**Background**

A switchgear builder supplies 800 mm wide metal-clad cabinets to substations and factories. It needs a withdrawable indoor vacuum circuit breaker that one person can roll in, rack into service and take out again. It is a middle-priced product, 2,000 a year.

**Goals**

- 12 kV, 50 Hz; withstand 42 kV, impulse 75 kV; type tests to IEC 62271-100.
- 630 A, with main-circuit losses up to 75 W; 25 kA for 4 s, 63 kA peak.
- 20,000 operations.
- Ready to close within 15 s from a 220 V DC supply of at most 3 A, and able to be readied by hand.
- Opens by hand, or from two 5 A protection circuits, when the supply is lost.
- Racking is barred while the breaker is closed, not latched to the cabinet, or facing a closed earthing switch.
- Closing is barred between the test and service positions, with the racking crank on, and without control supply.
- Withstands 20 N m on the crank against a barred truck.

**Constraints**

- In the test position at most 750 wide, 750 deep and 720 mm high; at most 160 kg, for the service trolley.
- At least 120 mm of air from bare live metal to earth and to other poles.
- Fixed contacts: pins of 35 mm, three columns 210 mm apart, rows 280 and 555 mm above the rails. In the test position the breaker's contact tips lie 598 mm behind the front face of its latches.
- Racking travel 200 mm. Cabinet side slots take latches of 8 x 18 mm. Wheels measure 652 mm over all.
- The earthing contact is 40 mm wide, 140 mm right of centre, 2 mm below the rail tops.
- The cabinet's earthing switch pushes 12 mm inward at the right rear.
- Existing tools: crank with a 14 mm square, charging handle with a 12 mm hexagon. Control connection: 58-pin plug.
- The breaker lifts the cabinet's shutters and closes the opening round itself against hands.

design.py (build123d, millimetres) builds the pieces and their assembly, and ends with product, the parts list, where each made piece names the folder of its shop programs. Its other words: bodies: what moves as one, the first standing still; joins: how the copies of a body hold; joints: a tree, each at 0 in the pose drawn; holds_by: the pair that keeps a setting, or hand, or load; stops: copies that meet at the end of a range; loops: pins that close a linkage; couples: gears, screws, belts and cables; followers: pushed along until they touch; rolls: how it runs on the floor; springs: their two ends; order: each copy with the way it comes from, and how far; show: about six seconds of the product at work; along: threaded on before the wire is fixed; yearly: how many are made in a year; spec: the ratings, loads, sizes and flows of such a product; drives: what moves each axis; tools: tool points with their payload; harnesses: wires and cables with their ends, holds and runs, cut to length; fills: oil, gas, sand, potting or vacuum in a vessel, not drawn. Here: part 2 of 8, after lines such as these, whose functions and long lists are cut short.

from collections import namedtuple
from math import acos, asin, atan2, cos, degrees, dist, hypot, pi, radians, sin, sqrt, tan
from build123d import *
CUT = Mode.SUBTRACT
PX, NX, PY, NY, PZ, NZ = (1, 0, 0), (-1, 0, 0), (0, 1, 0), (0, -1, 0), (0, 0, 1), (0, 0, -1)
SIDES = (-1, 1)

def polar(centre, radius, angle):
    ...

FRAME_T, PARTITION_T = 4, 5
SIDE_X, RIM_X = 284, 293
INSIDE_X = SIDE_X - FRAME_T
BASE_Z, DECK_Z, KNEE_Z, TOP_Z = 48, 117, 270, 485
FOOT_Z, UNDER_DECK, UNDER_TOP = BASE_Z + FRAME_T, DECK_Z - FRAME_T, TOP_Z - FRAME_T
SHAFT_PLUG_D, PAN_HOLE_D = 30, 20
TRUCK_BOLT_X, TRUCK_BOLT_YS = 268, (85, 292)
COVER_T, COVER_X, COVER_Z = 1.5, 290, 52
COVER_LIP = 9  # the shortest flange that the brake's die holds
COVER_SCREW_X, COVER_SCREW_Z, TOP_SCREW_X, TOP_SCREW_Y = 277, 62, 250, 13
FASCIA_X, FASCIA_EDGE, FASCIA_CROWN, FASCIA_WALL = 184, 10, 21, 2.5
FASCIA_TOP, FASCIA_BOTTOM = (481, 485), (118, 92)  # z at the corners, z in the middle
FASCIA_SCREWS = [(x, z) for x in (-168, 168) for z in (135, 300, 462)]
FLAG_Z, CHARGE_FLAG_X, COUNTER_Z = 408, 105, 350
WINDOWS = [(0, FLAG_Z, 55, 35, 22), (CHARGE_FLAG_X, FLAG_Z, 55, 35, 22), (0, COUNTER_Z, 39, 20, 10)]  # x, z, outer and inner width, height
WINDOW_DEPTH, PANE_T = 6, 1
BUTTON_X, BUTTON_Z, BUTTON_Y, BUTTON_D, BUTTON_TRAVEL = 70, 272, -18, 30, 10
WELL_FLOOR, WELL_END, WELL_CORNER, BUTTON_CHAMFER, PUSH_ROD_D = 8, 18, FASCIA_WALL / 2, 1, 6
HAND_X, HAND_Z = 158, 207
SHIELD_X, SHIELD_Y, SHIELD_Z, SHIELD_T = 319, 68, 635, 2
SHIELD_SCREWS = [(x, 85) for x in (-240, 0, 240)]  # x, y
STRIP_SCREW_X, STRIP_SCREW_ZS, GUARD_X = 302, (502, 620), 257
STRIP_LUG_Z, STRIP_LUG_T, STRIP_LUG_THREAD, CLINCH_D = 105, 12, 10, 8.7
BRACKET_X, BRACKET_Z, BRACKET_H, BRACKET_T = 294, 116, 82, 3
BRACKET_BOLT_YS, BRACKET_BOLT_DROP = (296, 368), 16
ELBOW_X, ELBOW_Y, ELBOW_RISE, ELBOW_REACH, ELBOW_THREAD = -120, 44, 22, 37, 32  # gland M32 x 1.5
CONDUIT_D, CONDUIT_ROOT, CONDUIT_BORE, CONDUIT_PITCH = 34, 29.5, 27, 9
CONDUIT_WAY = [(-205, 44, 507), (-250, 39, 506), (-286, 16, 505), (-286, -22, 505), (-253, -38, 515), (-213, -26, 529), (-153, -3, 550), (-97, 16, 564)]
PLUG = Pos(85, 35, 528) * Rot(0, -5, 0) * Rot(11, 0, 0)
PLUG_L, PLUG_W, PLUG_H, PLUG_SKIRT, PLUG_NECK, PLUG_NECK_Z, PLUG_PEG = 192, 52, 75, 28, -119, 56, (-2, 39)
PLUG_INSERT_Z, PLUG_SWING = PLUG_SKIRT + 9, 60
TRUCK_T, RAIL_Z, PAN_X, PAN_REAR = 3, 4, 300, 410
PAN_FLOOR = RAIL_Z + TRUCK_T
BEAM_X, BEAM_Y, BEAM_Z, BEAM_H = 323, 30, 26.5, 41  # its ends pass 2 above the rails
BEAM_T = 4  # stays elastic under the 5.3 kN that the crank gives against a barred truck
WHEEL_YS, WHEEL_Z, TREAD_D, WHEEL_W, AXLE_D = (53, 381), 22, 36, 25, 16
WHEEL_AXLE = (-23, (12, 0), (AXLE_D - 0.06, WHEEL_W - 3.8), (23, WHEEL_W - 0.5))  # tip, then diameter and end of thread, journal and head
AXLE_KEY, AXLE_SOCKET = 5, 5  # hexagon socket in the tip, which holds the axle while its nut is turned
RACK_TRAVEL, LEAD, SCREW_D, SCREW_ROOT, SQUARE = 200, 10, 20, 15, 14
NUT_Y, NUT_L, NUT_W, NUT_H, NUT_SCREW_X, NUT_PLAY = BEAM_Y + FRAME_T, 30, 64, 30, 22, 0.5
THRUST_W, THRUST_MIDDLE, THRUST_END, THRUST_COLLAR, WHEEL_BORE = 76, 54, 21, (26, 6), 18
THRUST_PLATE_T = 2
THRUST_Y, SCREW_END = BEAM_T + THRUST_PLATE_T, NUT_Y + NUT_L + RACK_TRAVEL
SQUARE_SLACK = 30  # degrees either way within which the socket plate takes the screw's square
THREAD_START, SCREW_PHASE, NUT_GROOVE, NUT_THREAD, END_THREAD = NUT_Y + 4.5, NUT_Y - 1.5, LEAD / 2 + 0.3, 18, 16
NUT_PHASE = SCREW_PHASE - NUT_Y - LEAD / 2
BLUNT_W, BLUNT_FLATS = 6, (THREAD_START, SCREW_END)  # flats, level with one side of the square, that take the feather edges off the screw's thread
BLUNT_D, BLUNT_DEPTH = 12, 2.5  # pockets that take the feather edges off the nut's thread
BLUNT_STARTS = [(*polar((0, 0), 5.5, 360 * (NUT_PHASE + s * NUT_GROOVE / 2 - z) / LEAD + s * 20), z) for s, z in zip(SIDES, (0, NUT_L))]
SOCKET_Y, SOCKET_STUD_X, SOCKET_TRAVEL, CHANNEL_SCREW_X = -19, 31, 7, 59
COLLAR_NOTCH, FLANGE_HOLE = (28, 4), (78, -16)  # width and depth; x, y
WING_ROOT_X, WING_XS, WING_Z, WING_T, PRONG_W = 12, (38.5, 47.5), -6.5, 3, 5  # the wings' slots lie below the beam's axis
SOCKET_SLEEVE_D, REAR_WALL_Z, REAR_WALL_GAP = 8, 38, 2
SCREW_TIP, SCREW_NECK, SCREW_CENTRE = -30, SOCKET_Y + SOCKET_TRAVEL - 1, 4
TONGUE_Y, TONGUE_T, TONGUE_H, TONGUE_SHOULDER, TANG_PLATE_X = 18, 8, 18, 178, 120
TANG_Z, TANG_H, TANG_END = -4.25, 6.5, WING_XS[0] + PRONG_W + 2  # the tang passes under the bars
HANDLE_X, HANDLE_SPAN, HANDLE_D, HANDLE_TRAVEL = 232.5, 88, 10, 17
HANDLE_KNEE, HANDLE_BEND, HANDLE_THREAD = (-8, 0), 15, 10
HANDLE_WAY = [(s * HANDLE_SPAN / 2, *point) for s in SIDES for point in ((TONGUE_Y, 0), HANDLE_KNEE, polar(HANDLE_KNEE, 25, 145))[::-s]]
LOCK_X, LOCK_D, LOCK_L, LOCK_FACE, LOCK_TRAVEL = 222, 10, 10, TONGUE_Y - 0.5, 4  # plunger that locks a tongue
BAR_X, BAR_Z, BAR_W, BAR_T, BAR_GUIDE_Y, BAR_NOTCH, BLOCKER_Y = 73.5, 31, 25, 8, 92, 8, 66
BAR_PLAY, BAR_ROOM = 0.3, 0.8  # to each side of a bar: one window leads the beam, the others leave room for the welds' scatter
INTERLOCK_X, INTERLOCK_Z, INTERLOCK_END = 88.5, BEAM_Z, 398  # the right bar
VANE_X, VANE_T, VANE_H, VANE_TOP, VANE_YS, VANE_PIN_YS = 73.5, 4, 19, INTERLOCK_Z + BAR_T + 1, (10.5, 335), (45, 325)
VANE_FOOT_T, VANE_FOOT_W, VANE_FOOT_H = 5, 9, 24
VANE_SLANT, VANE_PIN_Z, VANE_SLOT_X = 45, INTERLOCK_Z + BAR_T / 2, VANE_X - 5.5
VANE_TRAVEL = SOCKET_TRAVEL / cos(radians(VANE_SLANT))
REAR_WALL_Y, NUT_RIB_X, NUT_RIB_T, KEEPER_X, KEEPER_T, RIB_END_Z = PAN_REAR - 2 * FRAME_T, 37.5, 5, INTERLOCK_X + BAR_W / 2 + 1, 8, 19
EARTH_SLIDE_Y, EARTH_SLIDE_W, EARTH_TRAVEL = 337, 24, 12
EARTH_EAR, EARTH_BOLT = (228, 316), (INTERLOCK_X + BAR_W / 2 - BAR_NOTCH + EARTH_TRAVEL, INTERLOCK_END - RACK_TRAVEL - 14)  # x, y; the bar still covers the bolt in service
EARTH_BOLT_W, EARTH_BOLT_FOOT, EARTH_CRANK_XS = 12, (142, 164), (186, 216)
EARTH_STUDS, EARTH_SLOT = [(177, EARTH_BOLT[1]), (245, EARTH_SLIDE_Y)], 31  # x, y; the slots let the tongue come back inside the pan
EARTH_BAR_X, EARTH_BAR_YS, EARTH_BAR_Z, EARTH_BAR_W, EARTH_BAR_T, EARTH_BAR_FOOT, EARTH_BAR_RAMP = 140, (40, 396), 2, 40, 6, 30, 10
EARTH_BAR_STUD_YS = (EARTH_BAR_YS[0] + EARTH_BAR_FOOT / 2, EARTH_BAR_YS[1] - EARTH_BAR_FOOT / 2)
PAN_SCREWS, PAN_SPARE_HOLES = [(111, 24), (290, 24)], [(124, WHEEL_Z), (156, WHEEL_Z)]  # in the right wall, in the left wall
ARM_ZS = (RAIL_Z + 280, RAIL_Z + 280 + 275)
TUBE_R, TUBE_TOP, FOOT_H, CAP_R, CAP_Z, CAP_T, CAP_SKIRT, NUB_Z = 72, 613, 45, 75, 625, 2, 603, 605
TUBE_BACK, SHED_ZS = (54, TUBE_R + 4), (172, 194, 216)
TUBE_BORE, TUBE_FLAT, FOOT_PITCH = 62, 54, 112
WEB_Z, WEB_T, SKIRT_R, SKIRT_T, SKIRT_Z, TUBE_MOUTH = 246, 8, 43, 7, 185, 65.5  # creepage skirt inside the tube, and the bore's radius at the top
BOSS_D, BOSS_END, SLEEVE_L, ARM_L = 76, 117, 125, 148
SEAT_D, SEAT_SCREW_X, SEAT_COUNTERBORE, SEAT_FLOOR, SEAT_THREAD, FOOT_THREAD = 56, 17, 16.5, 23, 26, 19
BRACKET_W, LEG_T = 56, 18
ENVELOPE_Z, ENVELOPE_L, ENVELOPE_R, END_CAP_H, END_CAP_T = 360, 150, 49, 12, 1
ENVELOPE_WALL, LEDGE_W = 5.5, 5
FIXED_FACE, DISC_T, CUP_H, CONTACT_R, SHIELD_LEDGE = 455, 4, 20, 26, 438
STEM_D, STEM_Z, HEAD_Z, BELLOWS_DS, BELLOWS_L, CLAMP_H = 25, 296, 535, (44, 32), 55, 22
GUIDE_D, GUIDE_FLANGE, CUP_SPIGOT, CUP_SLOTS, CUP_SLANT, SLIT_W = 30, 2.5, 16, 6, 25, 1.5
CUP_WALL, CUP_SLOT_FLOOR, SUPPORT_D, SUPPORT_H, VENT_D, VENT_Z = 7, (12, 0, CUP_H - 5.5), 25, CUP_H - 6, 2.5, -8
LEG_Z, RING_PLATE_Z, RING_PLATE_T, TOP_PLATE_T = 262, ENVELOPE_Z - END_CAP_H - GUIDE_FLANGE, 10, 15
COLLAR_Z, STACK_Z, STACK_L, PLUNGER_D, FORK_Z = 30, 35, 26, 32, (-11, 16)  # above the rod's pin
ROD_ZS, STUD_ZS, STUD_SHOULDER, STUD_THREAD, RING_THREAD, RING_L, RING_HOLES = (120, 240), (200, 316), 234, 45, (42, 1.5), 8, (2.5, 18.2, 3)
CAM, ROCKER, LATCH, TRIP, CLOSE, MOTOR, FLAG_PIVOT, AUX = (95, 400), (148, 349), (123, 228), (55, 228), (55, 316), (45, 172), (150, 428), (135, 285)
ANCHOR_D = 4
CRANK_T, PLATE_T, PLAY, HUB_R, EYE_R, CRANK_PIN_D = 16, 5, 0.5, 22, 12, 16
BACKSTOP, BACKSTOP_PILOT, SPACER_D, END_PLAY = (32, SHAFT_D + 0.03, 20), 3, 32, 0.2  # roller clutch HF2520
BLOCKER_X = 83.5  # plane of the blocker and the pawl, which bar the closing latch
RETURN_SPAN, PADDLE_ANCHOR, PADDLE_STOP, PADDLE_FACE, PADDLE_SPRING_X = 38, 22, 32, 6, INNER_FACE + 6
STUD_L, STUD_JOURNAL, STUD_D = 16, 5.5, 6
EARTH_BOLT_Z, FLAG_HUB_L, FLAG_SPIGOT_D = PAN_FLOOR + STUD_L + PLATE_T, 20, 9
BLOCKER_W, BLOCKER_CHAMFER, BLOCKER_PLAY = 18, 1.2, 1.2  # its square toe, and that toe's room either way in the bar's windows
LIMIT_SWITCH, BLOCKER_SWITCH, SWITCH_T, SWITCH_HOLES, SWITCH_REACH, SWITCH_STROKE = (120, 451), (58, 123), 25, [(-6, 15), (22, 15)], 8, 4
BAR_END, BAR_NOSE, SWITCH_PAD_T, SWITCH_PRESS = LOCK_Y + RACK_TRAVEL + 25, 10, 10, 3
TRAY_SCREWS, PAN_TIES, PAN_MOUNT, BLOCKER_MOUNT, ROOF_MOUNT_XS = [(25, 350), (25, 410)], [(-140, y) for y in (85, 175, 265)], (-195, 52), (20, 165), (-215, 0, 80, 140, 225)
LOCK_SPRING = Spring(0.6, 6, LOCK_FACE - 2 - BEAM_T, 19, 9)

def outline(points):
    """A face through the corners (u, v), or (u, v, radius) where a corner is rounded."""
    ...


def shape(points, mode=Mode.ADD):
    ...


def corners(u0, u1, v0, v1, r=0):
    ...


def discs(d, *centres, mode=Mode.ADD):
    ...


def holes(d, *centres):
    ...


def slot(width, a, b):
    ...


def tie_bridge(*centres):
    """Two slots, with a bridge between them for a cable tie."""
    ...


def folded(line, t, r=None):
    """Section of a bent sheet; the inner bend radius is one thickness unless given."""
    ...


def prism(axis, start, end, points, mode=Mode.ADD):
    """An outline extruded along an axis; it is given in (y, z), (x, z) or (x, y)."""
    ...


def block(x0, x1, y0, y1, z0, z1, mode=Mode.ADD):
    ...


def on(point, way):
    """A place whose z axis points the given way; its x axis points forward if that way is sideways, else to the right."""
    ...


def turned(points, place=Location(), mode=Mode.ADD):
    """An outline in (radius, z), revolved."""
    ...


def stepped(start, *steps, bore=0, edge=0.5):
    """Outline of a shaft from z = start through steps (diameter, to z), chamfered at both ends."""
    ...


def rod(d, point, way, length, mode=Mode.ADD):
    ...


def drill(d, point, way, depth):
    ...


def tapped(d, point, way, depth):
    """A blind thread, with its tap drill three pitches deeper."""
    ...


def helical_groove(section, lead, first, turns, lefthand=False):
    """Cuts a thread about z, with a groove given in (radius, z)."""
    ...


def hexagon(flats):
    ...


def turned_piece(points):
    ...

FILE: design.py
def make_shutter_bracket():
    """Channel that lifts the cabinet's shutters, with a tab bent from each flange."""
    h, t, width, front, web_end, rear, tab = BRACKET_H / 2, BRACKET_T, 27, 271, 451, 458, 14
    with BuildPart() as p:
        prism("y", front, web_end, folded([(width, -h), (0, -h), (0, h), (width, h)], t))
        for s in SIDES:
            ear = [(y, s * z, r) for y, z, r in folded([(web_end, h), (rear - t, h), (rear - t, h + tab)], t)]
            prism("x", 2 * t, width, ear)
            for x, inward in ((2 * t, 5), (width, -5)):
                prism("y", rear - t, rear, [(x, s * (h + tab)), (x + inward, s * (h + tab)), (x, s * (h + tab - 5))], CUT)
            for y in BRACKET_BOLT_YS:
                drill(9, (0, y, s * BRACKET_BOLT_DROP), PX, t)
    return p.part


# ======== Covers
def make_front_cover():
    t, top = COVER_T, TOP_Z + COVER_T
    with BuildPart() as p:
        prism("x", -COVER_X, COVER_X, folded([(0, COVER_Z), (0, top), (20, top)], t))
        prism("z", 75, 467, folded([(RIM_X, COVER_LIP), (RIM_X, 0), (-RIM_X, 0), (-RIM_X, COVER_LIP)], t))
        with BuildSketch(Plane.XZ):
            discs(6.6, *[(s * COVER_SCREW_X, COVER_SCREW_Z) for s in SIDES])
            discs(4, *FASCIA_SCREWS)
            discs(38, *[(s * BUTTON_X, BUTTON_Z) for s in SIDES])
            discs(26, (HAND_X, HAND_Z))
            shape(corners(-28, 28, COUNTER_Z - 15, FLAG_Z + 50, 3))
            shape(corners(CHARGE_FLAG_X - 37, CHARGE_FLAG_X + 26, FLAG_Z - 45, FLAG_Z + 45, 3))
        extrude(amount=-t, mode=CUT)
        for s in SIDES:
            drill(4.5, (s * TOP_SCREW_X, TOP_SCREW_Y, TOP_Z), PZ, t)
    return p.part


def fascia_y(x):
    """The crowned face of the fascia."""
    sag = FASCIA_CROWN - FASCIA_EDGE
    r = (FASCIA_X**2 + sag**2) / (2 * sag)
    return r - sqrt(r**2 - x**2) - FASCIA_CROWN


def fascia_body(inset):
    with BuildPart() as p:
        for depth, less in ((0, inset), (FASCIA_CROWN + 1, inset + 0.6)):
            with BuildSketch(Plane.XZ.offset(depth)):
                x = FASCIA_X - less
                with BuildLine():
                    top = ThreePointArc((x, FASCIA_TOP[0] - less), (0, FASCIA_TOP[1] - less), (-x, FASCIA_TOP[0] - less))
                    bottom = ThreePointArc((-x, FASCIA_BOTTOM[0] + less), (0, FASCIA_BOTTOM[1] + less), (x, FASCIA_BOTTOM[0] + less))
                    Line(top @ 1, bottom @ 0)
                    Line(bottom @ 1, top @ 0)
                make_face()
        loft(ruled=True)
        with BuildSketch():
            x = FASCIA_X + 5
            with BuildLine():
                crown = ThreePointArc(*[(u, fascia_y(u) + inset) for u in (-x, 0, x)])
                Polyline(crown @ 1, (x, 1), (-x, 1), crown @ 0)
            make_face()
        extrude(amount=TOP_Z + 10, mode=Mode.INTERSECT)
        fillet([edge for edge in p.edges() if edge.center().Y < -1], 1 if inset else 2)
    return p.part


def hopper(x, z, rows, mode):
    """A solid through rectangles (y, width, height) about one window."""
    add(Solid.make_loft([(Plane.XZ.offset(-y) * outline(corners(x - w / 2, x + w / 2, z - h / 2, z + h / 2))).outer_wire() for y, w, h in rows], ruled=True), mode=mode)


def make_fascia():
    w, r, ramp, front = FASCIA_WALL, BUTTON_D / 2, WINDOW_DEPTH, -FASCIA_CROWN - 3
    outer, room = fascia_body(0), fascia_body(w)
    with BuildPart() as p:
        add(outer)
        add(room, mode=CUT)
        for x, z, wide, narrow, high in WINDOWS:
            y = fascia_y(x)
            hopper(x, z, [(y - 3, wide + 12, high + 5.4), (y + w, wide + 2, high + 5.2), (y + ramp + w, narrow + 2, high + 4.8)], Mode.ADD)
        for s in SIDES:
            turned([(0, front), (26, front), (26, -17), (r + 3, -13.5, WELL_CORNER), (r + 2.4, WELL_FLOOR + w, WELL_CORNER + w), (5.2, WELL_FLOOR + w, WELL_CORNER), (5, WELL_END), (0, WELL_END)],
                   on((s * BUTTON_X, 0, BUTTON_Z), PY))
        turned([(0, front), (18.5, front), (18, -3.5), (0, -3.5)], on((HAND_X, 0, HAND_Z), PY))
        for x, z in FASCIA_SCREWS:
            turned([(0, front), (4.2, front), (3.8, 0), (1.4, 0), (1.3, -9.5), (0, -9.5)], on((x, 0, z), PY))
        add(Solid.make_box(500, 30, 600, Plane((-250, -30, 0))).cut(outer), mode=CUT)
        for x, z, wide, narrow, high in WINDOWS:
            y = fascia_y(x)
            hopper(x, z, [(y - ramp / 2, wide + (wide - narrow) / 2, high + 0.4), (y + ramp, narrow, high), (y + ramp + w + 1, narrow - 0.2, high - 0.2)], CUT)
        for s in SIDES:  # dished well of a button
            turned([(0, -21), (29.5, -21), (r + 0.5, -16), (r, WELL_FLOOR, WELL_CORNER), (3.2, WELL_FLOOR), (3.1, WELL_END), (0, WELL_END)], on((s * BUTTON_X, 0, BUTTON_Z), PY), CUT)
        turned([(0, front), (16.5, front), (15, -6, 1.5), (11, -6), (10.9, 0), (0, 0)], on((HAND_X, 0, HAND_Z), PY), CUT)
    return p.part


def make_window_pane():  # keeps fingers off the flag
    *_, width, height = WINDOWS[0]
    with BuildPart() as p:
        with BuildSketch():
            RectangleRounded(width + 3, height + 5, 1.5)
        extrude(amount=PANE_T)
    return p.part


def make_button():
    r, w, skirt, seat = BUTTON_D / 2 - 0.3, FASCIA_WALL, WELL_FLOOR - BUTTON_TRAVEL - BUTTON_Y, (PUSH_ROD_D - 0.1) / 2
    return turned_piece([(0, 0), (r - 0.3, 0, 1.5), (r, skirt - BUTTON_CHAMFER), (r - BUTTON_CHAMFER, skirt), (r - 2.4, skirt),
                         (r - 2.7, w, 0.7), (4.8, w, 0.7), (4.6, 12), (seat + 0.2, 12), (seat + 0.045, w + 5), (seat, w), (0, w)])


def make_push_rod():
    start, tip, r = BUTTON_Y + FASCIA_WALL, TRIP[0] - PADDLE_FACE, PUSH_ROD_D / 2
    shank = stepped(start, (PUSH_ROD_D, WELL_END), (4, WELL_END + 0.75), (PUSH_ROD_D, tip))
    return turned_piece([*shank[:-3], (r, tip, r - 0.1), (0, tip)])


def make_upper_shield():
    t = SHIELD_T
    with BuildPart() as p:
        prism("x", -SHIELD_X, SHIELD_X, folded([(95, TOP_Z), (SHIELD_Y, TOP_Z), (SHIELD_Y, SHIELD_Z), (101, SHIELD_Z)], t))
        for s in SIDES:
            block(s * INSIDE_X, s * SHIELD_X, SHIELD_Y, 101, TOP_Z, TOP_Z + 2 * t, CUT)
            for z in STRIP_SCREW_ZS:
                drill(CLINCH_D, (s * STRIP_SCREW_X, SHIELD_Y, z), PY, t)
        for x, y in SHIELD_SCREWS:
            drill(6.6, (x, y, TOP_Z), PZ, t)
    return p.part


def make_right_strip():
    t, inner, front, low, high = SHIELD_T, SIDE_X + 1, 19, 81, 626
    flat, notch = SHIELD_X - 2 * t, RIM_X + 1
    with BuildPart() as p:
        prism("y", SHIELD_Y - t, SHIELD_Y, [(inner + 5, 54), (304, 54), (313, 65), (313, low), (flat, low), (flat, SHIELD_Z), (notch, SHIELD_Z), (inner, high),
                                           (inner, TOP_Z + 2), (notch, TOP_Z + 2), (notch, UNDER_TOP - 3), (inner + 5, UNDER_TOP - 3)])
        prism("z", low, SHIELD_Z, folded([(flat - t, SHIELD_Y), (SHIELD_X, SHIELD_Y), (SHIELD_X, front)], t))
        prism("x", flat, SHIELD_X, [(front, high), (52, high), (59, SHIELD_Z), (front, SHIELD_Z)], CUT)
        with BuildSketch(Plane.XZ.offset(-SHIELD_Y)):
            with Locations(*[(STRIP_SCREW_X, z - 4) for z in (STRIP_LUG_Z, *STRIP_SCREW_ZS)]):
                SlotCenterToCenter(8, 7, rotation=90)
        extrude(amount=t, mode=CUT)
    return p.part


def make_left_strip():
    right = make_right_strip()
    with BuildPart() as p:
        mirror(right, Plane.YZ)
    return p.part


def make_plug_guard():
    """Works the cabinet's lock for the control plug."""
    t, x, front, top, low, tab = SHIELD_T, GUARD_X, -14, 632, 512, 643
    with BuildPart() as p:
        prism("y", front + 2 * t, SHIELD_Y, folded([(x, top - 10), (x, top), (x + 36, top)], t))
        prism("x", x, x + t, [(front, top - 2 * t), (front, low + 15), (front + 16, low), (54, low), (54, TOP_Z + 4), (SHIELD_Y, TOP_Z + 4), (SHIELD_Y, top - 2 * t)])
        prism("x", x + 2 * t, x + 30, folded([(front + t, tab), (front + t, top), (front + 10, top)], t))
        block(SIDE_X, x + 36, SHIELD_Y - 2 * t, SHIELD_Y, top - t, top, CUT)
        for edge, inward in ((x + 2 * t, 5), (x + 30, -5)):
            prism("y", front, front + t, [(edge, tab), (edge + inward, tab), (edge, tab - 5)], CUT)
    return p.part


# ======== Control plug set, sold complete with conduit and elbow
def make_elbow():
    half, top, mouth, clip = 21, 43, -ELBOW_REACH, -16
    with BuildPart() as p:
        block(clip, half + 2, 1 - half, half - 1, 0, top)
        fillet([edge for edge in p.edges() if edge.center().Z > 1 and edge.center().X > clip + 1], 14)
        prism("z", 0, 2, corners(clip - 14, half + 4, -half, half, 15))
        prism("x", mouth, clip, [(-half, 0), (half, 0), (half, top + 0.5, 14), (-half, top + 0.5, 14)])
        for s in SIDES:  # catch windows of the conduit clip
            block(mouth + 5, mouth + 15, s * (half - 1.5), s * half, 5, 28, CUT)
            block(mouth + 6, mouth + 14, s * (half - 1.5), s * (half - 0.3), 19, 28)
        rod(ELBOW_THREAD, (0, 0, 0), NZ, 12)
        drill(26, (0, 0, -12), PZ, 12 + ELBOW_RISE)
        drill(CONDUIT_BORE, (mouth, 0, ELBOW_RISE), PX, ELBOW_REACH + 11)
        drill(CONDUIT_D, (mouth, 0, ELBOW_RISE), PX, 2 * CONDUIT_PITCH)
    return p.part


def make_conduit():
    grip, z = 2 * CONDUIT_PITCH, TOP_Z + ELBOW_RISE
    start, way = Vector(ELBOW_X - ELBOW_REACH, ELBOW_Y, z), Plane(PLUG).x_dir
    end = (PLUG * Pos(PLUG_NECK, 0, PLUG_NECK_Z)).position
    path = Edge.make_spline([start, *map(Vector, CONDUIT_WAY), end], [Vector(NX), way])
    ribs = round(path.length / CONDUIT_PITCH)
    stations, across = [(start + Vector(grip, 0, 0), Vector(NX), CONDUIT_D)], Vector(PZ)
    for k in range(ribs):
        for part, d in ((0.15 if k else 0, CONDUIT_D), (0.42, CONDUIT_ROOT), (0.58, CONDUIT_ROOT), (0.85 if k < ribs - 1 else 1, CONDUIT_D)):
            stations.append((path @ ((k + part) / ribs), path % ((k + part) / ribs), d))
    stations.append((end + way * grip, way, CONDUIT_D))
    outside, inside = [], []
    for k, (centre, along, d) in enumerate(stations):
        across = (across - along * across.dot(along)).normalized()
        plane = Plane(centre, across, along)
        outside.append(Wire.make_circle(d / 2, plane))
        if k % 4 == 0 or k == len(stations) - 1:
            inside.append(Wire.make_circle(CONDUIT_BORE / 2, plane))
    skin = [Face.make_surface_from_curves(a.edge(), b.edge()) for rings in (outside, inside) for a, b in zip(rings, rings[1:])]
    with BuildPart() as p:
        add(Solid(Shell([*skin, *[Face(outside[k], [inside[k]]) for k in (0, -1)]])).fix())
    return p.part


def make_plug_hood():
    l, w = PLUG_L / 2, PLUG_W / 2
    with BuildPart() as p:
        prism("z", 0, PLUG_SKIRT, corners(-l - 2, l + 2, -w, w, 5))
        prism("z", PLUG_SKIRT, PLUG_H - 5, corners(-l - 1, l + 2, -w + 1, w - 1, 2))
        prism("x", -l - 1, l + 2, [(-w, PLUG_H - 5), (w, PLUG_H - 5), (w, PLUG_H, 2), (-w, PLUG_H, 2)])
        prism("y", -w, w, [(-l - 1, PLUG_H - 4), (-l + 3, PLUG_H - 8), (-22, PLUG_H - 8), (-18, PLUG_H - 11), (10, PLUG_H - 11), (14, PLUG_H - 8), (l - 6, PLUG_H - 8), (l - 2, PLUG_H - 4)])  # lip of the lid
        prism("x", PLUG_NECK, -l, [(-20, PLUG_H + 1, 3), (20, PLUG_H + 1, 3), (20, PLUG_NECK_Z - 20, 19), (-20, PLUG_NECK_Z - 20, 19)])
        prism("z", 0, PLUG_SKIRT - 3, corners(-l + 1, l - 1, -w + 3, w - 3, 2), CUT)
        block(-l + 3, l - 15, -w + 5, w - 5, 0, PLUG_H - 3, CUT)
        block(l - 11, l + 2, -w + 4, w - 4, PLUG_SKIRT, PLUG_H - 3, CUT)  # recess for the lid's catches
        block(PLUG_NECK + 7, PLUG_NECK + 18, -13, 13, PLUG_H - 0.5, PLUG_H + 1, CUT)  # seat of the conduit clip
        drill(CONDUIT_D, (PLUG_NECK, 0, PLUG_NECK_Z), PX, 2 * CONDUIT_PITCH)
        drill(CONDUIT_BORE, (PLUG_NECK, 0, PLUG_NECK_Z), PX, 30)
        drill(30, (-l - 5, 0, -8), PX, PLUG_L + 10)
        for s in SIDES:
            block(l - 11, l - 1, s * 8, s * 13, PLUG_H - 7, PLUG_H - 3)
            block(PLUG_NECK + 7, PLUG_NECK + 18, s * 18.5, s * 20, PLUG_NECK_Z - 2, PLUG_H - 3, CUT)
            block(PLUG_NECK + 9, PLUG_NECK + 17, s * 18.5, s * 19.7, PLUG_NECK_Z, PLUG_H - 3)
            prism("y", s * (w - 3), s * w, [(-8, 0), (4, 0), (4, 16, 5), (-8, 16, 5)], CUT)  # passes the socket's pin
            rod(13.6, (PLUG_PEG[0], s * (w - 1), PLUG_PEG[1]), (0, s, 0), 5.5)
            drill(8, (PLUG_PEG[0], s * (w + 4), PLUG_PEG[1]), (0, s, 0), 1)
    return p.part


def make_plug_lever():
    inner, outer = PLUG_W / 2 + 0.5, PLUG_W / 2 + 3.5
    cheek = [(-36, 47, 16), (-36, 16, 19), (4, 16, 6), (4, 3, 6), (-20, 3, 22), (-32, 11), (-30, -17, 24), (26, -17, 26), (32, 31, 18), (90, 74, 10), (90, 95), (52, 95, 14), (49, 74, 4)]
    with BuildPart() as p:
        for s in SIDES:
            prism("y", s * inner, s * outer, cheek)
        prism("y", -inner, inner, [(90, 95), (52, 95, 14), (49.2, PLUG_H), (52.2, PLUG_H), (54.6, 92, 11), (90, 92)])
        fillet([edge for face in p.faces().filter_by(Plane.XZ) if abs(face.center().Y) > inner + 1 for edge in face.edges()], 1)
        drill(14, (PLUG_PEG[0], -outer, PLUG_PEG[1]), PY, 2 * outer)
    return p.part


def make_plug_insert():  # 58 pins
    with BuildPart() as p:
        block(-PLUG_L / 2 + 3, PLUG_L / 2 - 15, -PLUG_W / 2 + 5, PLUG_W / 2 - 5, PLUG_SKIRT - 3, PLUG_INSERT_Z)
        with BuildSketch(Plane.XY.offset(PLUG_SKIRT - 3)):
            discs(2.5, *[(10 * (k - (count - 1) / 2) - 6, y) for y, count in ((-13.5, 14), (-4.5, 15), (4.5, 15), (13.5, 14)) for k in range(count)])
        extrude(amount=-12)
    return p.part


# ======== Truck
def make_truck_pan():
    lip = TRUCK_BOLT_X - 12
    with BuildPart() as p:
        prism("y", BEAM_Y, PAN_REAR, folded([(lip, BASE_Z), (PAN_X, BASE_Z), (PAN_X, RAIL_Z), (-PAN_X, RAIL_Z), (-PAN_X, BASE_Z), (-lip, BASE_Z)], TRUCK_T))
        prism("x", -PAN_X, PAN_X, [(390, BASE_Z), (390, BASE_Z - 7), (397, BASE_Z - 7), (PAN_REAR, 33), (PAN_REAR, BASE_Z)], CUT)
        for y in WHEEL_YS:
            drill(12.2, (-PAN_X, y, WHEEL_Z), PX, 2 * PAN_X)
        for s in SIDES:
            for y in TRUCK_BOLT_YS:
                drill(11, (s * TRUCK_BOLT_X, y, BASE_Z), NZ, TRUCK_T)
                drill(PAN_HOLE_D, (s * TRUCK_BOLT_X, y, RAIL_Z), PZ, TRUCK_T)
        with BuildSketch(Plane.YZ.offset(PAN_X)):
            discs(6.6, *PAN_SCREWS)
            with Locations((EARTH_SLIDE_Y, PAN_FLOOR + STUD_L + PLATE_T / 2)):
                RectangleRounded(EARTH_SLIDE_W + 2, PLATE_T + 2, 1)
        extrude(amount=-TRUCK_T, mode=CUT)
        for spot in PAN_SPARE_HOLES:
            drill(4.5, (-PAN_X, *spot), PX, TRUCK_T)
        with BuildSketch(Plane.XY.offset(RAIL_Z)) as openings:  # tie bridges, and the earth bar's window
            tie_bridge(*PAN_TIES)
            with Locations((EARTH_BAR_X, sum(EARTH_BAR_YS) / 2)):
                RectangleRounded(EARTH_BAR_W + 4, EARTH_BAR_YS[1] - EARTH_BAR_YS[0] - 2 * EARTH_BAR_FOOT + 4, 2)
        extrude(openings.sketch, TRUCK_T, mode=CUT)
        drill(ANCHOR_D, (EARTH_EAR[0] + RETURN_SPAN, EARTH_EAR[1], RAIL_Z), PZ, TRUCK_T)
    return p.part


def bar_window(x, z=BAR_Z, play=BAR_ROOM):
    shape(corners(x - BAR_W / 2 - play, x + BAR_W / 2 + play, z - 0.25, z + BAR_T + 0.25), CUT)


def make_bar_guide():
    half, top = BAR_W / 2 + 6, BASE_Z - TRUCK_T
    with BuildPart() as p:
        with BuildSketch(Plane.XZ):
            shape([(-half, PAN_FLOOR), (half, PAN_FLOOR), (half, top, 4), (-half, top, 4)])
            bar_window(0)
        extrude(amount=-FRAME_T)
    return p.part


def make_interlock_guide():  # open toward the vane
    with BuildPart() as p:
        with BuildSketch(Plane.XZ):
            left, right, top = INTERLOCK_X - BAR_W / 2 + 2, KEEPER_X + KEEPER_T, BASE_Z - TRUCK_T
            shape([(left, PAN_FLOOR), (right, PAN_FLOOR), (right, top, 4), (left, top, 4)])
            bar_window(INTERLOCK_X, INTERLOCK_Z)
        extrude(amount=-FRAME_T)
    return p.part


def make_front_wall():
    with BuildPart() as p:
        with BuildSketch(Plane.XZ):
            shape(corners(-PAN_X + TRUCK_T, PAN_X - TRUCK_T, PAN_FLOOR, BASE_Z - TRUCK_T, 4))
            holes(SCREW_D + 2, (0, BEAM_Z))
            for s in SIDES:
                holes(9, (s * NUT_SCREW_X, BEAM_Z))
                holes(ANCHOR_D, (s * LOCK_X, BEAM_Z))
            bar_window(-BAR_X)
            bar_window(INTERLOCK_X, INTERLOCK_Z, BAR_PLAY)
            shape(corners(VANE_SLOT_X, VANE_X + VANE_T, VANE_TOP - VANE_H - 1, BASE_Z), CUT)
        extrude(amount=-FRAME_T)
    return p.part

def make_rear_wall():  # ends just under the frame's skirt, so that the frame seats on its foot bars alone
    end = [(PAN_X - TRUCK_T, PAN_FLOOR, 4), (PAN_X - TRUCK_T, REAR_WALL_Z, 4), (SIDE_X, BASE_Z - REAR_WALL_GAP, 4)]
    with BuildPart() as p:
        prism("y", 0, FRAME_T, [(s * x, z, r) for s in SIDES for x, z, r in end[::s]])
    return p.part


def make_nut_rib():  # spreads the lead nut's thrust over the pan
    top = BASE_Z - TRUCK_T
    with BuildPart() as p:
        prism("x", -NUT_RIB_T / 2, NUT_RIB_T / 2, [(NUT_Y, PAN_FLOOR), (REAR_WALL_Y, PAN_FLOOR), (REAR_WALL_Y, RIB_END_Z), (NUT_Y + NUT_L, top), (NUT_Y, top)])
    return p.part


def make_bolt_keeper():  # backs the earthing bolt against the racking crank
    y, front, top, half = EARTH_BOLT[1], BAR_GUIDE_Y + FRAME_T, EARTH_BOLT_Z + BAR_T, EARTH_BOLT_W / 2 + 0.3
    with BuildPart() as p:
        with BuildSketch(Plane.YZ):
            shape([(front, PAN_FLOOR), (REAR_WALL_Y, PAN_FLOOR), (REAR_WALL_Y, RIB_END_Z), (y + 25, top), (y - 25, top), (front, RIB_END_Z)])
            shape(corners(y - half, y + half, EARTH_BOLT_Z - PLAY, top), CUT)
        extrude(amount=KEEPER_T)
    return p.part


def make_wheel():
    r, bore = TREAD_D / 2, WHEEL_BORE / 2
    return turned_piece([(bore, 0.5), (bore + 0.5, 0), (WHEEL_Z, 0, 0.8), (WHEEL_Z, 4, 1), (r, 4.5), (r, WHEEL_W - 1.5), (r - 1.5, WHEEL_W), (13, WHEEL_W), (13, WHEEL_W - 5), (bore, WHEEL_W - 5)])


def make_wheel_axle():
    with BuildPart() as p:
        turned(stepped(*WHEEL_AXLE, edge=1))
        prism("z", WHEEL_AXLE[0], WHEEL_AXLE[0] + AXLE_SOCKET, hexagon(AXLE_KEY), CUT)
    return p.part


def beam_face_holes():
    discs(SCREW_D + 0.5, (0, 0))
    discs(6.2, *[(s * SOCKET_STUD_X, 0) for s in SIDES])
    discs(5, *[(s * 77, 0) for s in SIDES])
    discs(4.5, (CHANNEL_SCREW_X, 0))
    shape(corners(126, 158, -4, 4))
    with Locations(*[(s * sum(WING_XS) / 2, WING_Z) for s in SIDES]):
        Rectangle(WING_XS[1] - WING_XS[0] + 2 * PLAY, WING_T + 2 * PLAY)


def make_front_beam():  # cold-forming sheet S355MC, as is its channel
    h = BEAM_H / 2
    with BuildPart() as p:
        prism("x", -BEAM_X, BEAM_X, folded([(BEAM_Y, -h), (0, -h), (0, h), (BEAM_Y, h)], BEAM_T))
        with BuildSketch(Plane.XZ):
            beam_face_holes()
            with Locations(*[(s * (HANDLE_X - HANDLE_TRAVEL / 2) + k * HANDLE_SPAN / 2, 0) for s in SIDES for k in SIDES]):
                SlotOverall(HANDLE_TRAVEL + HANDLE_D, HANDLE_D + 0.6)
        extrude(amount=-BEAM_T, mode=CUT)
    return p.part


def make_front_channel():
    h, half, depth, t = BEAM_H / 2, 149, 22, TRUCK_T
    with BuildPart() as p:
        prism("x", -half, half, folded([(-depth, h), (0, h), (0, -h), (-depth, -h)], t))
        for s in SIDES:
            prism("z", -h, h, [(s * half, -3 * t), (s * half, -depth), (s * (half - 13), -depth)], CUT)
        prism("z", -h, h, corners(-COLLAR_NOTCH[0] / 2, COLLAR_NOTCH[0] / 2, -2 * depth, COLLAR_NOTCH[1] - depth, 2), CUT)
        for s in SIDES:
            drill(5, (s * FLANGE_HOLE[0], FLANGE_HOLE[1], -h), PZ, BEAM_H)
        with BuildSketch(Plane.XZ):
            beam_face_holes()
        extrude(amount=t, mode=CUT)
    return p.part


def tongue_plate(t, window, z=0):
    h = BEAM_H / 2 - BEAM_T
    with BuildPart() as p:
        with BuildSketch(Plane.YZ):
            shape([(BEAM_T, -h, BEAM_T + 1), (BEAM_Y, -h), (BEAM_Y, h), (BEAM_T, h, BEAM_T + 1)])
            with Locations((TONGUE_Y + TONGUE_T / 2, z)):
                Rectangle(TONGUE_T + 0.5, window + 0.5, mode=CUT)
        extrude(amount=t / 2, both=True)
    return p.part


def make_beam_end():
    return tongue_plate(BEAM_T, TONGUE_H)


def make_tang_plate():
    return tongue_plate(TRUCK_T, TANG_H, TANG_Z)


def make_right_tongue():
    """Latches the beam in the cabinet's side slot. Until it is home, its tang stands behind the socket's prong and bars racking."""
    h, tip, (low, high) = TONGUE_H / 2, BEAM_X + HANDLE_TRAVEL, (TANG_Z + s * TANG_H / 2 for s in SIDES)
    with BuildPart() as p:
        with BuildSketch(Plane.XZ):
            shape([(TANG_END, low), (TONGUE_SHOULDER, low), (TONGUE_SHOULDER, -h), (tip, -h, 4), (tip, h, 4), (TONGUE_SHOULDER, h), (TONGUE_SHOULDER, high), (TANG_END, high)])
            holes(6.6, *[(HANDLE_X + s * HANDLE_SPAN / 2, 0) for s in SIDES])
            slot(6.5, (LOCK_X, 0), (LOCK_X + HANDLE_TRAVEL, 0))  # passes the release pin
        extrude(amount=-TONGUE_T)
        drill(LOCK_D + 1, (LOCK_X, LOCK_FACE - TONGUE_Y, 0), PY, LOCK_TRAVEL)
    return p.part


def make_left_tongue():
    return mirror(make_right_tongue(), about=Plane.YZ)


def make_lock_bush():
    return turned_piece(stepped(BEAM_T, (16, LOCK_FACE), bore=LOCK_D))


def make_lock_plunger():  # springs into its tongue as soon as the truck leaves the test position
    with BuildPart() as p:
        turned(stepped(LOCK_FACE - LOCK_L, (LOCK_D - 0.15, LOCK_FACE)))
        drill(LOCK_SPRING.outside + 1, (0, 0, BEAM_T), PZ, LOCK_SPRING.fitted)
    return p.part


def make_handle():
    with BuildPart() as p:
        with BuildLine():
            FilletPolyline(*HANDLE_WAY, radius=HANDLE_BEND)
        with BuildSketch(Plane(on(HANDLE_WAY[0], NY))):
            Circle(HANDLE_D / 2)
        sweep()
        for end in (0, -1):
            tapped(6, HANDLE_WAY[end], NY, HANDLE_THREAD)
    return p.part


def make_switch_pad():
    with BuildPart() as p:
        with BuildSketch(Plane.YZ):
            shape(corners(-14, 30, 2, 24, 3))
            holes(4, *SWITCH_HOLES)
        extrude(amount=-SWITCH_PAD_T)
    return p.part


def make_guide_bar():  # its nose works the position switches
    edge = [(BAR_W / 2, BEAM_T), (BAR_W / 2, BAR_END - BAR_NOSE), (BAR_W / 2 - 4, BAR_END)]
    with BuildPart() as p:
        prism("z", 0, BAR_T, edge + [(-x, y) for x, y in edge[::-1]])
    return p.part


def make_interlock_bar():  # the blocker finds a gap at each end of the travel, the earthing bolt in the test position only
    with BuildPart() as p:
        with BuildSketch():
            shape(corners(-BAR_W / 2, BAR_W / 2, BEAM_T, INTERLOCK_END))
            with Locations(*[(BLOCKER_X - INTERLOCK_X, BLOCKER_Y + y) for y in (0, RACK_TRAVEL)]):
                Rectangle(PLATE_T + 1, BLOCKER_W + 2 * BLOCKER_PLAY, mode=CUT)
            with Locations((BAR_W / 2, EARTH_BOLT[1])):
                Rectangle(2 * BAR_NOTCH, EARTH_BOLT_W + 3, mode=CUT)
        extrude(amount=BAR_T)
        for y in VANE_PIN_YS:
            drill(ANCHOR_D, (-BAR_W / 2, y, BAR_T / 2), PX, BAR_W)
    return p.part


def make_lock_vane():  # the socket's wing pushes it up its slanted slots; the lock rod of a closed breaker keeps it down, and so the screw locked
    (front, rear), foot, arch, heel = VANE_YS, VANE_TOP - VANE_H, INTERLOCK_Z, TONGUE_Y + TONGUE_T + 1
    with BuildPart() as p:
        with BuildSketch(Plane.YZ):
            shape([(front, VANE_TOP), (front, arch), (heel, arch, 1), (heel, foot, 1), (rear, foot, 3), (rear, VANE_TOP, 3)])
            for y in VANE_PIN_YS:
                slot(ANCHOR_D + 0.2, polar((y, VANE_PIN_Z), -0.1, VANE_SLANT), polar((y, VANE_PIN_Z), 0.1 - VANE_TRAVEL, VANE_SLANT))
        extrude(amount=VANE_T / 2, both=True)
    return p.part


def make_vane_foot():  # reaches under the channel's nut to the wing's shoulder
    toe, heel, sole, w = WING_XS[0] + PRONG_W + PLAY, VANE_X + VANE_T / 2, VANE_TOP - VANE_FOOT_H, VANE_FOOT_W
    with BuildPart() as p:
        prism("y", -VANE_FOOT_T, 0, [(toe, sole, 1), (heel, sole, 3), (heel, VANE_TOP), (heel - w, VANE_TOP, 2), (heel - w, sole + w, 2), (toe, sole + w, 1)])
    return p.part


def make_thrust_block():  # the tangs pass behind its ends
    with BuildPart() as p:
        block(-THRUST_W / 2, THRUST_W / 2, THRUST_Y, TONGUE_Y - PLAY, -NUT_H / 2, NUT_H / 2)
        block(-THRUST_MIDDLE / 2, THRUST_MIDDLE / 2, THRUST_Y, THRUST_END, -NUT_H / 2, NUT_H / 2)
        drill(SCREW_D, (0, 0, 0), PY, BEAM_Y)
        drill(THRUST_COLLAR[0] + 1, (0, THRUST_Y, 0), PY, THRUST_COLLAR[1] + 0.2)
        for s in SIDES:
            drill(6, (s * SOCKET_STUD_X, 0, 0), PY, BEAM_Y)
    return p.part


def make_thrust_plate():  # clamped between beam and block, it bears the screw's collar on the way into service
    half = BEAM_H / 2 - 2 * BEAM_T
    with BuildPart() as p:
        with BuildSketch(Plane.XZ):
            shape(corners(-THRUST_W / 2, THRUST_W / 2, -half, half, 2))
            holes(SCREW_D + PLAY, (0, 0))
            holes(6.2, *[(s * SOCKET_STUD_X, 0) for s in SIDES])
        extrude(amount=-THRUST_PLATE_T)
    return p.part


def square_groove(inner, outer, width, first, turns):
    helical_groove(corners(inner, outer, -width / 2, width / 2), LEAD, first, turns, lefthand=True)


def diamond(flats, r=0):
    return [(*polar((0, 0), flats / sqrt(2), a), r) for a in (0, 90, 180, 270)]


SCREW_BLANK = stepped(SCREW_TIP, (19, SCREW_NECK), (SQUARE - 0.5, SOCKET_Y + TRUCK_T + SOCKET_TRAVEL), (SCREW_D - 0.08, THRUST_Y + 0.1), (THRUST_COLLAR[0], THRUST_Y + 0.1 + THRUST_COLLAR[1]),
                      (SCREW_D - 0.08, THRUST_END), (SCREW_ROOT - 0.4, THREAD_START), (SCREW_D - 0.08, SCREW_END), edge=1)


def make_lead_screw():
    """z runs rearward from the beam's face. Square 14 for the racking crank, timed to the thread."""
    with BuildPart() as p:
        turned(SCREW_BLANK)
        with BuildSketch(Plane.XY.offset(SCREW_TIP)):
            Circle(SCREW_D)
            shape(diamond(SQUARE), CUT)
        extrude(amount=SCREW_NECK - SCREW_TIP, mode=CUT)
        turned([(0, 0), (SCREW_CENTRE / 2, 0), (0, SCREW_CENTRE / 2)], Pos(0, 0, SCREW_TIP), CUT)
        tapped(8, (0, 0, SCREW_END), NZ, END_THREAD)
        square_groove(SCREW_ROOT / 2, SCREW_D / 2 + 0.5, LEAD / 2, SCREW_PHASE, 24)
        with Locations(*[Rot(0, 0, 45) * Pos(SQUARE, 0, z) for z in BLUNT_FLATS]):
            Box(SQUARE, SCREW_D, BLUNT_W, mode=CUT)
    return p.part


def make_lead_nut():
    with BuildPart() as p:
        with BuildSketch():
            Rectangle(NUT_W, NUT_H)
            holes(SCREW_ROOT + NUT_PLAY, (0, 0))
        extrude(amount=NUT_L)
        square_groove(SCREW_ROOT / 2 - 0.5, (SCREW_D + NUT_PLAY) / 2, NUT_GROOVE, NUT_PHASE, 4)
        for s, start in zip(SIDES, BLUNT_STARTS):
            drill(BLUNT_D, start, (0, 0, -s), BLUNT_DEPTH)
            tapped(8, (s * NUT_SCREW_X, 0, 0), PZ, NUT_THREAD)
    return p.part


def make_socket_plate():
    """Locks the screw's square until the crank pushes it back. The square has room to turn between four teeth, so the plate springs out at both end stops."""
    flats = SQUARE + PLAY
    bay = [*[(flats / sqrt(2), a) for a in (-SQUARE_SLACK, 0, SQUARE_SLACK)], (flats / 2 / cos(radians(SQUARE_SLACK)), 45)]
    with BuildPart() as p:
        with BuildSketch(Plane.XZ):
            shape([(sx * x, sz * z, 2) for sx, sz, way in ((1, 1, 1), (-1, 1, -1), (-1, -1, 1), (1, -1, -1)) for x, z in ((41, 6), (30, 17))[::way]])
            shape([polar((0, 0), r, corner + a) for corner in range(0, 360, 90) for r, a in bay], CUT)
            holes(SOCKET_SLEEVE_D + 0.3, *[(s * SOCKET_STUD_X, 0) for s in SIDES])
        extrude(amount=-TRUCK_T)
    return p.part


def make_socket_wing():  # its prong feels for a tongue's tang, and on the right its shoulder pushes the lock vane's foot
    (inner, outer), front, strip, shoulder, tip = WING_XS, SOCKET_Y + TRUCK_T, -TRUCK_T - SOCKET_TRAVEL - PLAY, VANE_YS[0] - VANE_FOOT_T - END_PLAY, TONGUE_Y - PLAY
    with BuildPart() as p:
        prism("z", -WING_T / 2, WING_T / 2, [(WING_ROOT_X, front), (inner, front, 3), (outer, -2 * TRUCK_T, 3), (outer, shoulder, 0.5), (inner + PRONG_W, shoulder), (inner + PRONG_W, tip, 0.5),
                                             (inner, tip, 0.5), (inner, strip), (WING_ROOT_X, strip)])
    return p.part


def make_socket_collar():
    return turned_piece([(12.5, 0), (16.5, 0), (16.5, 7.5), (20.5, 7.5), (20.5, 12, 1), (15.5, 12), (12.5, 9)])


def make_earthing_slide():
    """Pushed in by the cabinet's earthing switch; its bolt then enters the interlock bar and bars racking."""
    y, (ear_x, ear_y), bolt_y, heel, tip, h = EARTH_SLIDE_Y, EARTH_EAR, EARTH_BOLT[1], EARTH_BOLT_FOOT[0], PAN_X + 27, EARTH_SLIDE_W / 2
    left, right = EARTH_CRANK_XS
    crank = [(left, y + h, 10), (left, bolt_y + h, 5), (heel, bolt_y + h, 3), (heel, bolt_y - h, 3), (right, bolt_y - h, 6), (right, y - h, 2)]
    with BuildPart() as p:
        with BuildSketch():
            shape([*crank, (ear_x - 7, y - h), (ear_x - 7, ear_y - 7, 6), (ear_x + 7, ear_y - 7, 6), (ear_x + 7, y - h), (tip - 10, y - h), (tip, y, 3), (tip - 10, y + h)])
            with Locations(*[(x + EARTH_SLOT / 2, y) for x, y in EARTH_STUDS]):
                SlotOverall(EARTH_SLOT + STUD_D, STUD_D + 0.4, mode=CUT)
            holes(ANCHOR_D, EARTH_EAR)
        extrude(amount=PLATE_T)
    return p.part


def make_earthing_bolt():
    with BuildPart() as p:
        prism("z", 0, BAR_T, corners(EARTH_BOLT[0], EARTH_BOLT_FOOT[1], -EARTH_BOLT_W / 2, EARTH_BOLT_W / 2, 1))
    return p.part


def make_earth_bar():  # stands out under the pan, where the cabinet's earthing contact rides on it over the whole travel
    (front, rear), foot, high, low = EARTH_BAR_YS, EARTH_BAR_FOOT, PAN_FLOOR + EARTH_BAR_T, EARTH_BAR_Z + EARTH_BAR_T
    ramp = foot + (high - low) / tan(radians(EARTH_BAR_RAMP))
    with BuildPart() as p:
        prism("x", -EARTH_BAR_W / 2, EARTH_BAR_W / 2, folded([(front, high), (front + foot, high), (front + ramp, low), (rear - ramp, low), (rear - foot, high), (rear, high)], EARTH_BAR_T))
        for y in EARTH_BAR_STUD_YS:
            drill(11, (0, y, high), NZ, EARTH_BAR_T)
    return p.part


# ======== Poles; the tube's axis is z, its arms point along y
SEAT_L = BOSS_END - TUBE_FLAT
SEAT = stepped(0, (SEAT_D, 26), (SEAT_D - 2, 36), (SEAT_D, SEAT_L), edge=0)
FOOT_INSERT = stepped(0, (20, 10), (16, 18), (20, 30), edge=0)
ROD_STUD = [(0, STUD_ZS[0]), (12, STUD_ZS[0], 6), (12, 212), (9, 212), (9, 222), (12, 222), (12, STUD_SHOULDER, 2), (6, STUD_SHOULDER, 2), (6, STUD_ZS[1] - 1), (5, STUD_ZS[1]), (0, STUD_ZS[1])]
CUP_SKIN = [(0, COLLAR_Z - RING_L), (24, COLLAR_Z - RING_L), (24, 64), (21, 64), (21, 69), (24, 69), (24, 77, 5), (0, 77)]
CUP_BORES, RING_RELIEF = [(40.5, STACK_Z + STACK_L), (20.2, STACK_Z + STACK_L + 10)], 3
CONTACT_CUP = [(0, 3), (CUP_SPIGOT / 2, 3), (CUP_SPIGOT / 2, 0), (CONTACT_R, 0, 2), (CONTACT_R, CUP_H), (CONTACT_R - CUP_WALL, CUP_H), (CONTACT_R - CUP_WALL, CUP_WALL),
               (SUPPORT_D / 2, CUP_WALL), (SUPPORT_D / 2, CUP_H - SUPPORT_H), (0, CUP_H - SUPPORT_H)]
CONTACT_DISC = [(0, 0), (CONTACT_R, 0), (CONTACT_R, DISC_T, 1.5), (0, DISC_T)]
UPPER_BRACKET = [(-30, HEAD_Z, 3), (TUBE_FLAT, HEAD_Z, 3), (TUBE_FLAT, ARM_ZS[1] + 22, 3), (TUBE_FLAT - LEG_T, ARM_ZS[1] + 22, 3), (TUBE_FLAT - LEG_T, HEAD_Z + TOP_PLATE_T, 5), (-30, HEAD_Z + TOP_PLATE_T, 3)]
LOWER_BRACKET = [(-30, RING_PLATE_Z, 3), (TUBE_FLAT, RING_PLATE_Z, 3), (TUBE_FLAT, LEG_Z, 1), (TUBE_FLAT - LEG_T, LEG_Z, 1), (TUBE_FLAT - LEG_T, RING_PLATE_Z - RING_PLATE_T, 5), (-30, RING_PLATE_Z - RING_PLATE_T, 3)]
# Drawn cups: a face from the hole to the rim, thickness, inner radius
SEAL_R = ENVELOPE_R - (ENVELOPE_WALL - END_CAP_T) / 2
END_CAP = [(GUIDE_D / 2, END_CAP_H), (SEAL_R, END_CAP_H), (SEAL_R, 0)], END_CAP_T, 4
ARC_SHIELD = [(34, -33), (37, -33), (37, 1), (42, 1), (42, 49)], 1, 1.5
BELLOWS_SHIELD = [(STEM_D / 2 + 0.05, 1), (24.5, 1), (24.5, -20)], 1, 1.5
END_SHIELD = [(BELLOWS_DS[0] / 2 + 1, 0), (37, 0), (37, -16.5)], 1, 3
ARC_CURL, END_CURL = 4, 1.5  # inner radii of the shields' rolled rims
CONTACT_SUPPORT = [(3, 0), (SUPPORT_D / 2 - 0.05, 0), (SUPPORT_D / 2 - 0.05, -SUPPORT_H)], 1.5, 3


def foot_points():
    return [(sx * FOOT_PITCH / 2, sy * FOOT_PITCH / 2) for sx in SIDES for sy in SIDES]


def pole_column():
    """The tube with its two bosses and the flat back that carries the sheds."""
    with BuildPart() as back:
        prism("z", DECK_Z, ARM_ZS[0], corners(-TUBE_BACK[0], TUBE_BACK[0], 0, TUBE_BACK[1]))
        fillet([edge for edge in back.edges() if edge.center().Y > 1 and edge.center().Z > DECK_Z + 1], 8)
    with BuildPart() as p:
        rod(2 * TUBE_R, (0, 0, DECK_Z), PZ, TUBE_TOP - DECK_Z)
        for z in ARM_ZS:
            rod(BOSS_D, (0, 0, z), PY, BOSS_END)
        fillet(p.edges().filter_by(GeomType.BSPLINE), 8)
        add(back.part)
    return p.part


def pole_cores():  # two tapered cores meet at a web, whose skirt lengthens the creepage from the lower terminal to the deck
    under, outer = WEB_Z - WEB_T, SKIRT_R + SKIRT_T
    with BuildPart() as p:
        turned([(0, WEB_Z), (TUBE_BORE, WEB_Z, 3), (TUBE_MOUTH, TUBE_TOP), (0, TUBE_TOP)])
        block(-TUBE_R, TUBE_R, TUBE_FLAT, TUBE_R, WEB_Z, TUBE_TOP, CUT)
        turned([(0, DECK_Z), (TUBE_BORE + 1, DECK_Z), (TUBE_BORE - 1, under, 4), (outer, under, 4), (outer - 1, SKIRT_Z, 2), (SKIRT_R + 1, SKIRT_Z, 2), (SKIRT_R, WEB_Z), (0, WEB_Z)])
    return p.part


def make_pole_tube():
    (back, rear), shoulder, column, cores = TUBE_BACK, DECK_Z + FOOT_H, pole_column(), pole_cores()
    foot = corners(-TUBE_R - 1, TUBE_R + 1, -TUBE_R - 1, rear + 1, 10)
    with BuildPart() as shed:
        with BuildSketch(Plane.XY.offset(1.5)):
            with Locations((0, rear - 8)):
                RectangleRounded(2 * back, 56, 16)
        extrude(amount=4, taper=75)
        extrude(shed.faces().sort_by(Axis.Z)[0], 1.5)
        mirror(about=Plane.XY)
        fillet([edge for edge in shed.edges() if abs(abs(edge.center().Z) - 1.5) < 0.01], 1.5)
    with BuildPart() as p:
        turned([(0, DECK_Z), (2 * TUBE_R, DECK_Z), (2 * TUBE_R, shoulder), (TUBE_R - 0.2, shoulder, 8), (TUBE_R - 0.2, shoulder + 10), (0, shoulder + 10)])
        prism("z", DECK_Z, TUBE_TOP, foot, Mode.INTERSECT)
        add(column)
        with Locations(*[(0, 0, z) for z in SHED_ZS]):  # creepage sheds under the lower arm
            add(shed.part)
        for s in SIDES:  # catches of the dust cap
            prism("y", -3, 3, [(s * (TUBE_R - 1), NUB_Z - 2), (s * (TUBE_R + 0.9), NUB_Z - 2), (s * (TUBE_R + 0.9), NUB_Z), (s * (TUBE_R - 1), NUB_Z + 4)])
        add(cores, mode=CUT)
        for z in ARM_ZS:
            turned(SEAT, on((0, TUBE_FLAT, z), PY), CUT)
        for x, y in foot_points():
            turned(FOOT_INSERT, Pos(x, y, DECK_Z), CUT)
    return p.part


def make_terminal_seat():
    with BuildPart() as p:
        turned(SEAT)
        tapped(12, (0, 0, SEAT_L), NZ, SEAT_THREAD)
        for s in SIDES:
            drill(9, (s * SEAT_SCREW_X, 0, 0), PZ, SEAT_L)
            drill(SEAT_COUNTERBORE, (s * SEAT_SCREW_X, 0, SEAT_FLOOR), PZ, SEAT_L)
    return p.part


def make_foot_insert():
    with BuildPart() as p:
        turned(FOOT_INSERT)
        tapped(10, (0, 0, 0), PZ, FOOT_THREAD)
    return p.part


CAP_INSIDE = [(TUBE_R + 0.4, CAP_SKIRT), (TUBE_R + 0.2, TUBE_TOP), (TUBE_R - 1.5, TUBE_TOP), (TUBE_R - 1.7, CAP_Z - CAP_T, CAP_T / 2), (0, CAP_Z - CAP_T)]
CAP_TAB, CAP_TAB_W = [(TUBE_R + 0.4, CAP_SKIRT), (TUBE_R + 1.4, CAP_SKIRT - 9)], 14


def wedge(x0, x1, y0, y1, z0, z1, mode=Mode.ADD):
    """A block that draws along x, and is 0.02 of its length smaller all round at x0."""
    rims = [(Plane.YZ.offset(x) * outline(corners(y0 + less, y1 - less, z0 + less, z1 - less))).outer_wire() for x, less in ((x0, 0.02 * abs(x1 - x0)), (x1, 0))]
    add(Solid.make_loft(rims, ruled=True), mode=mode)
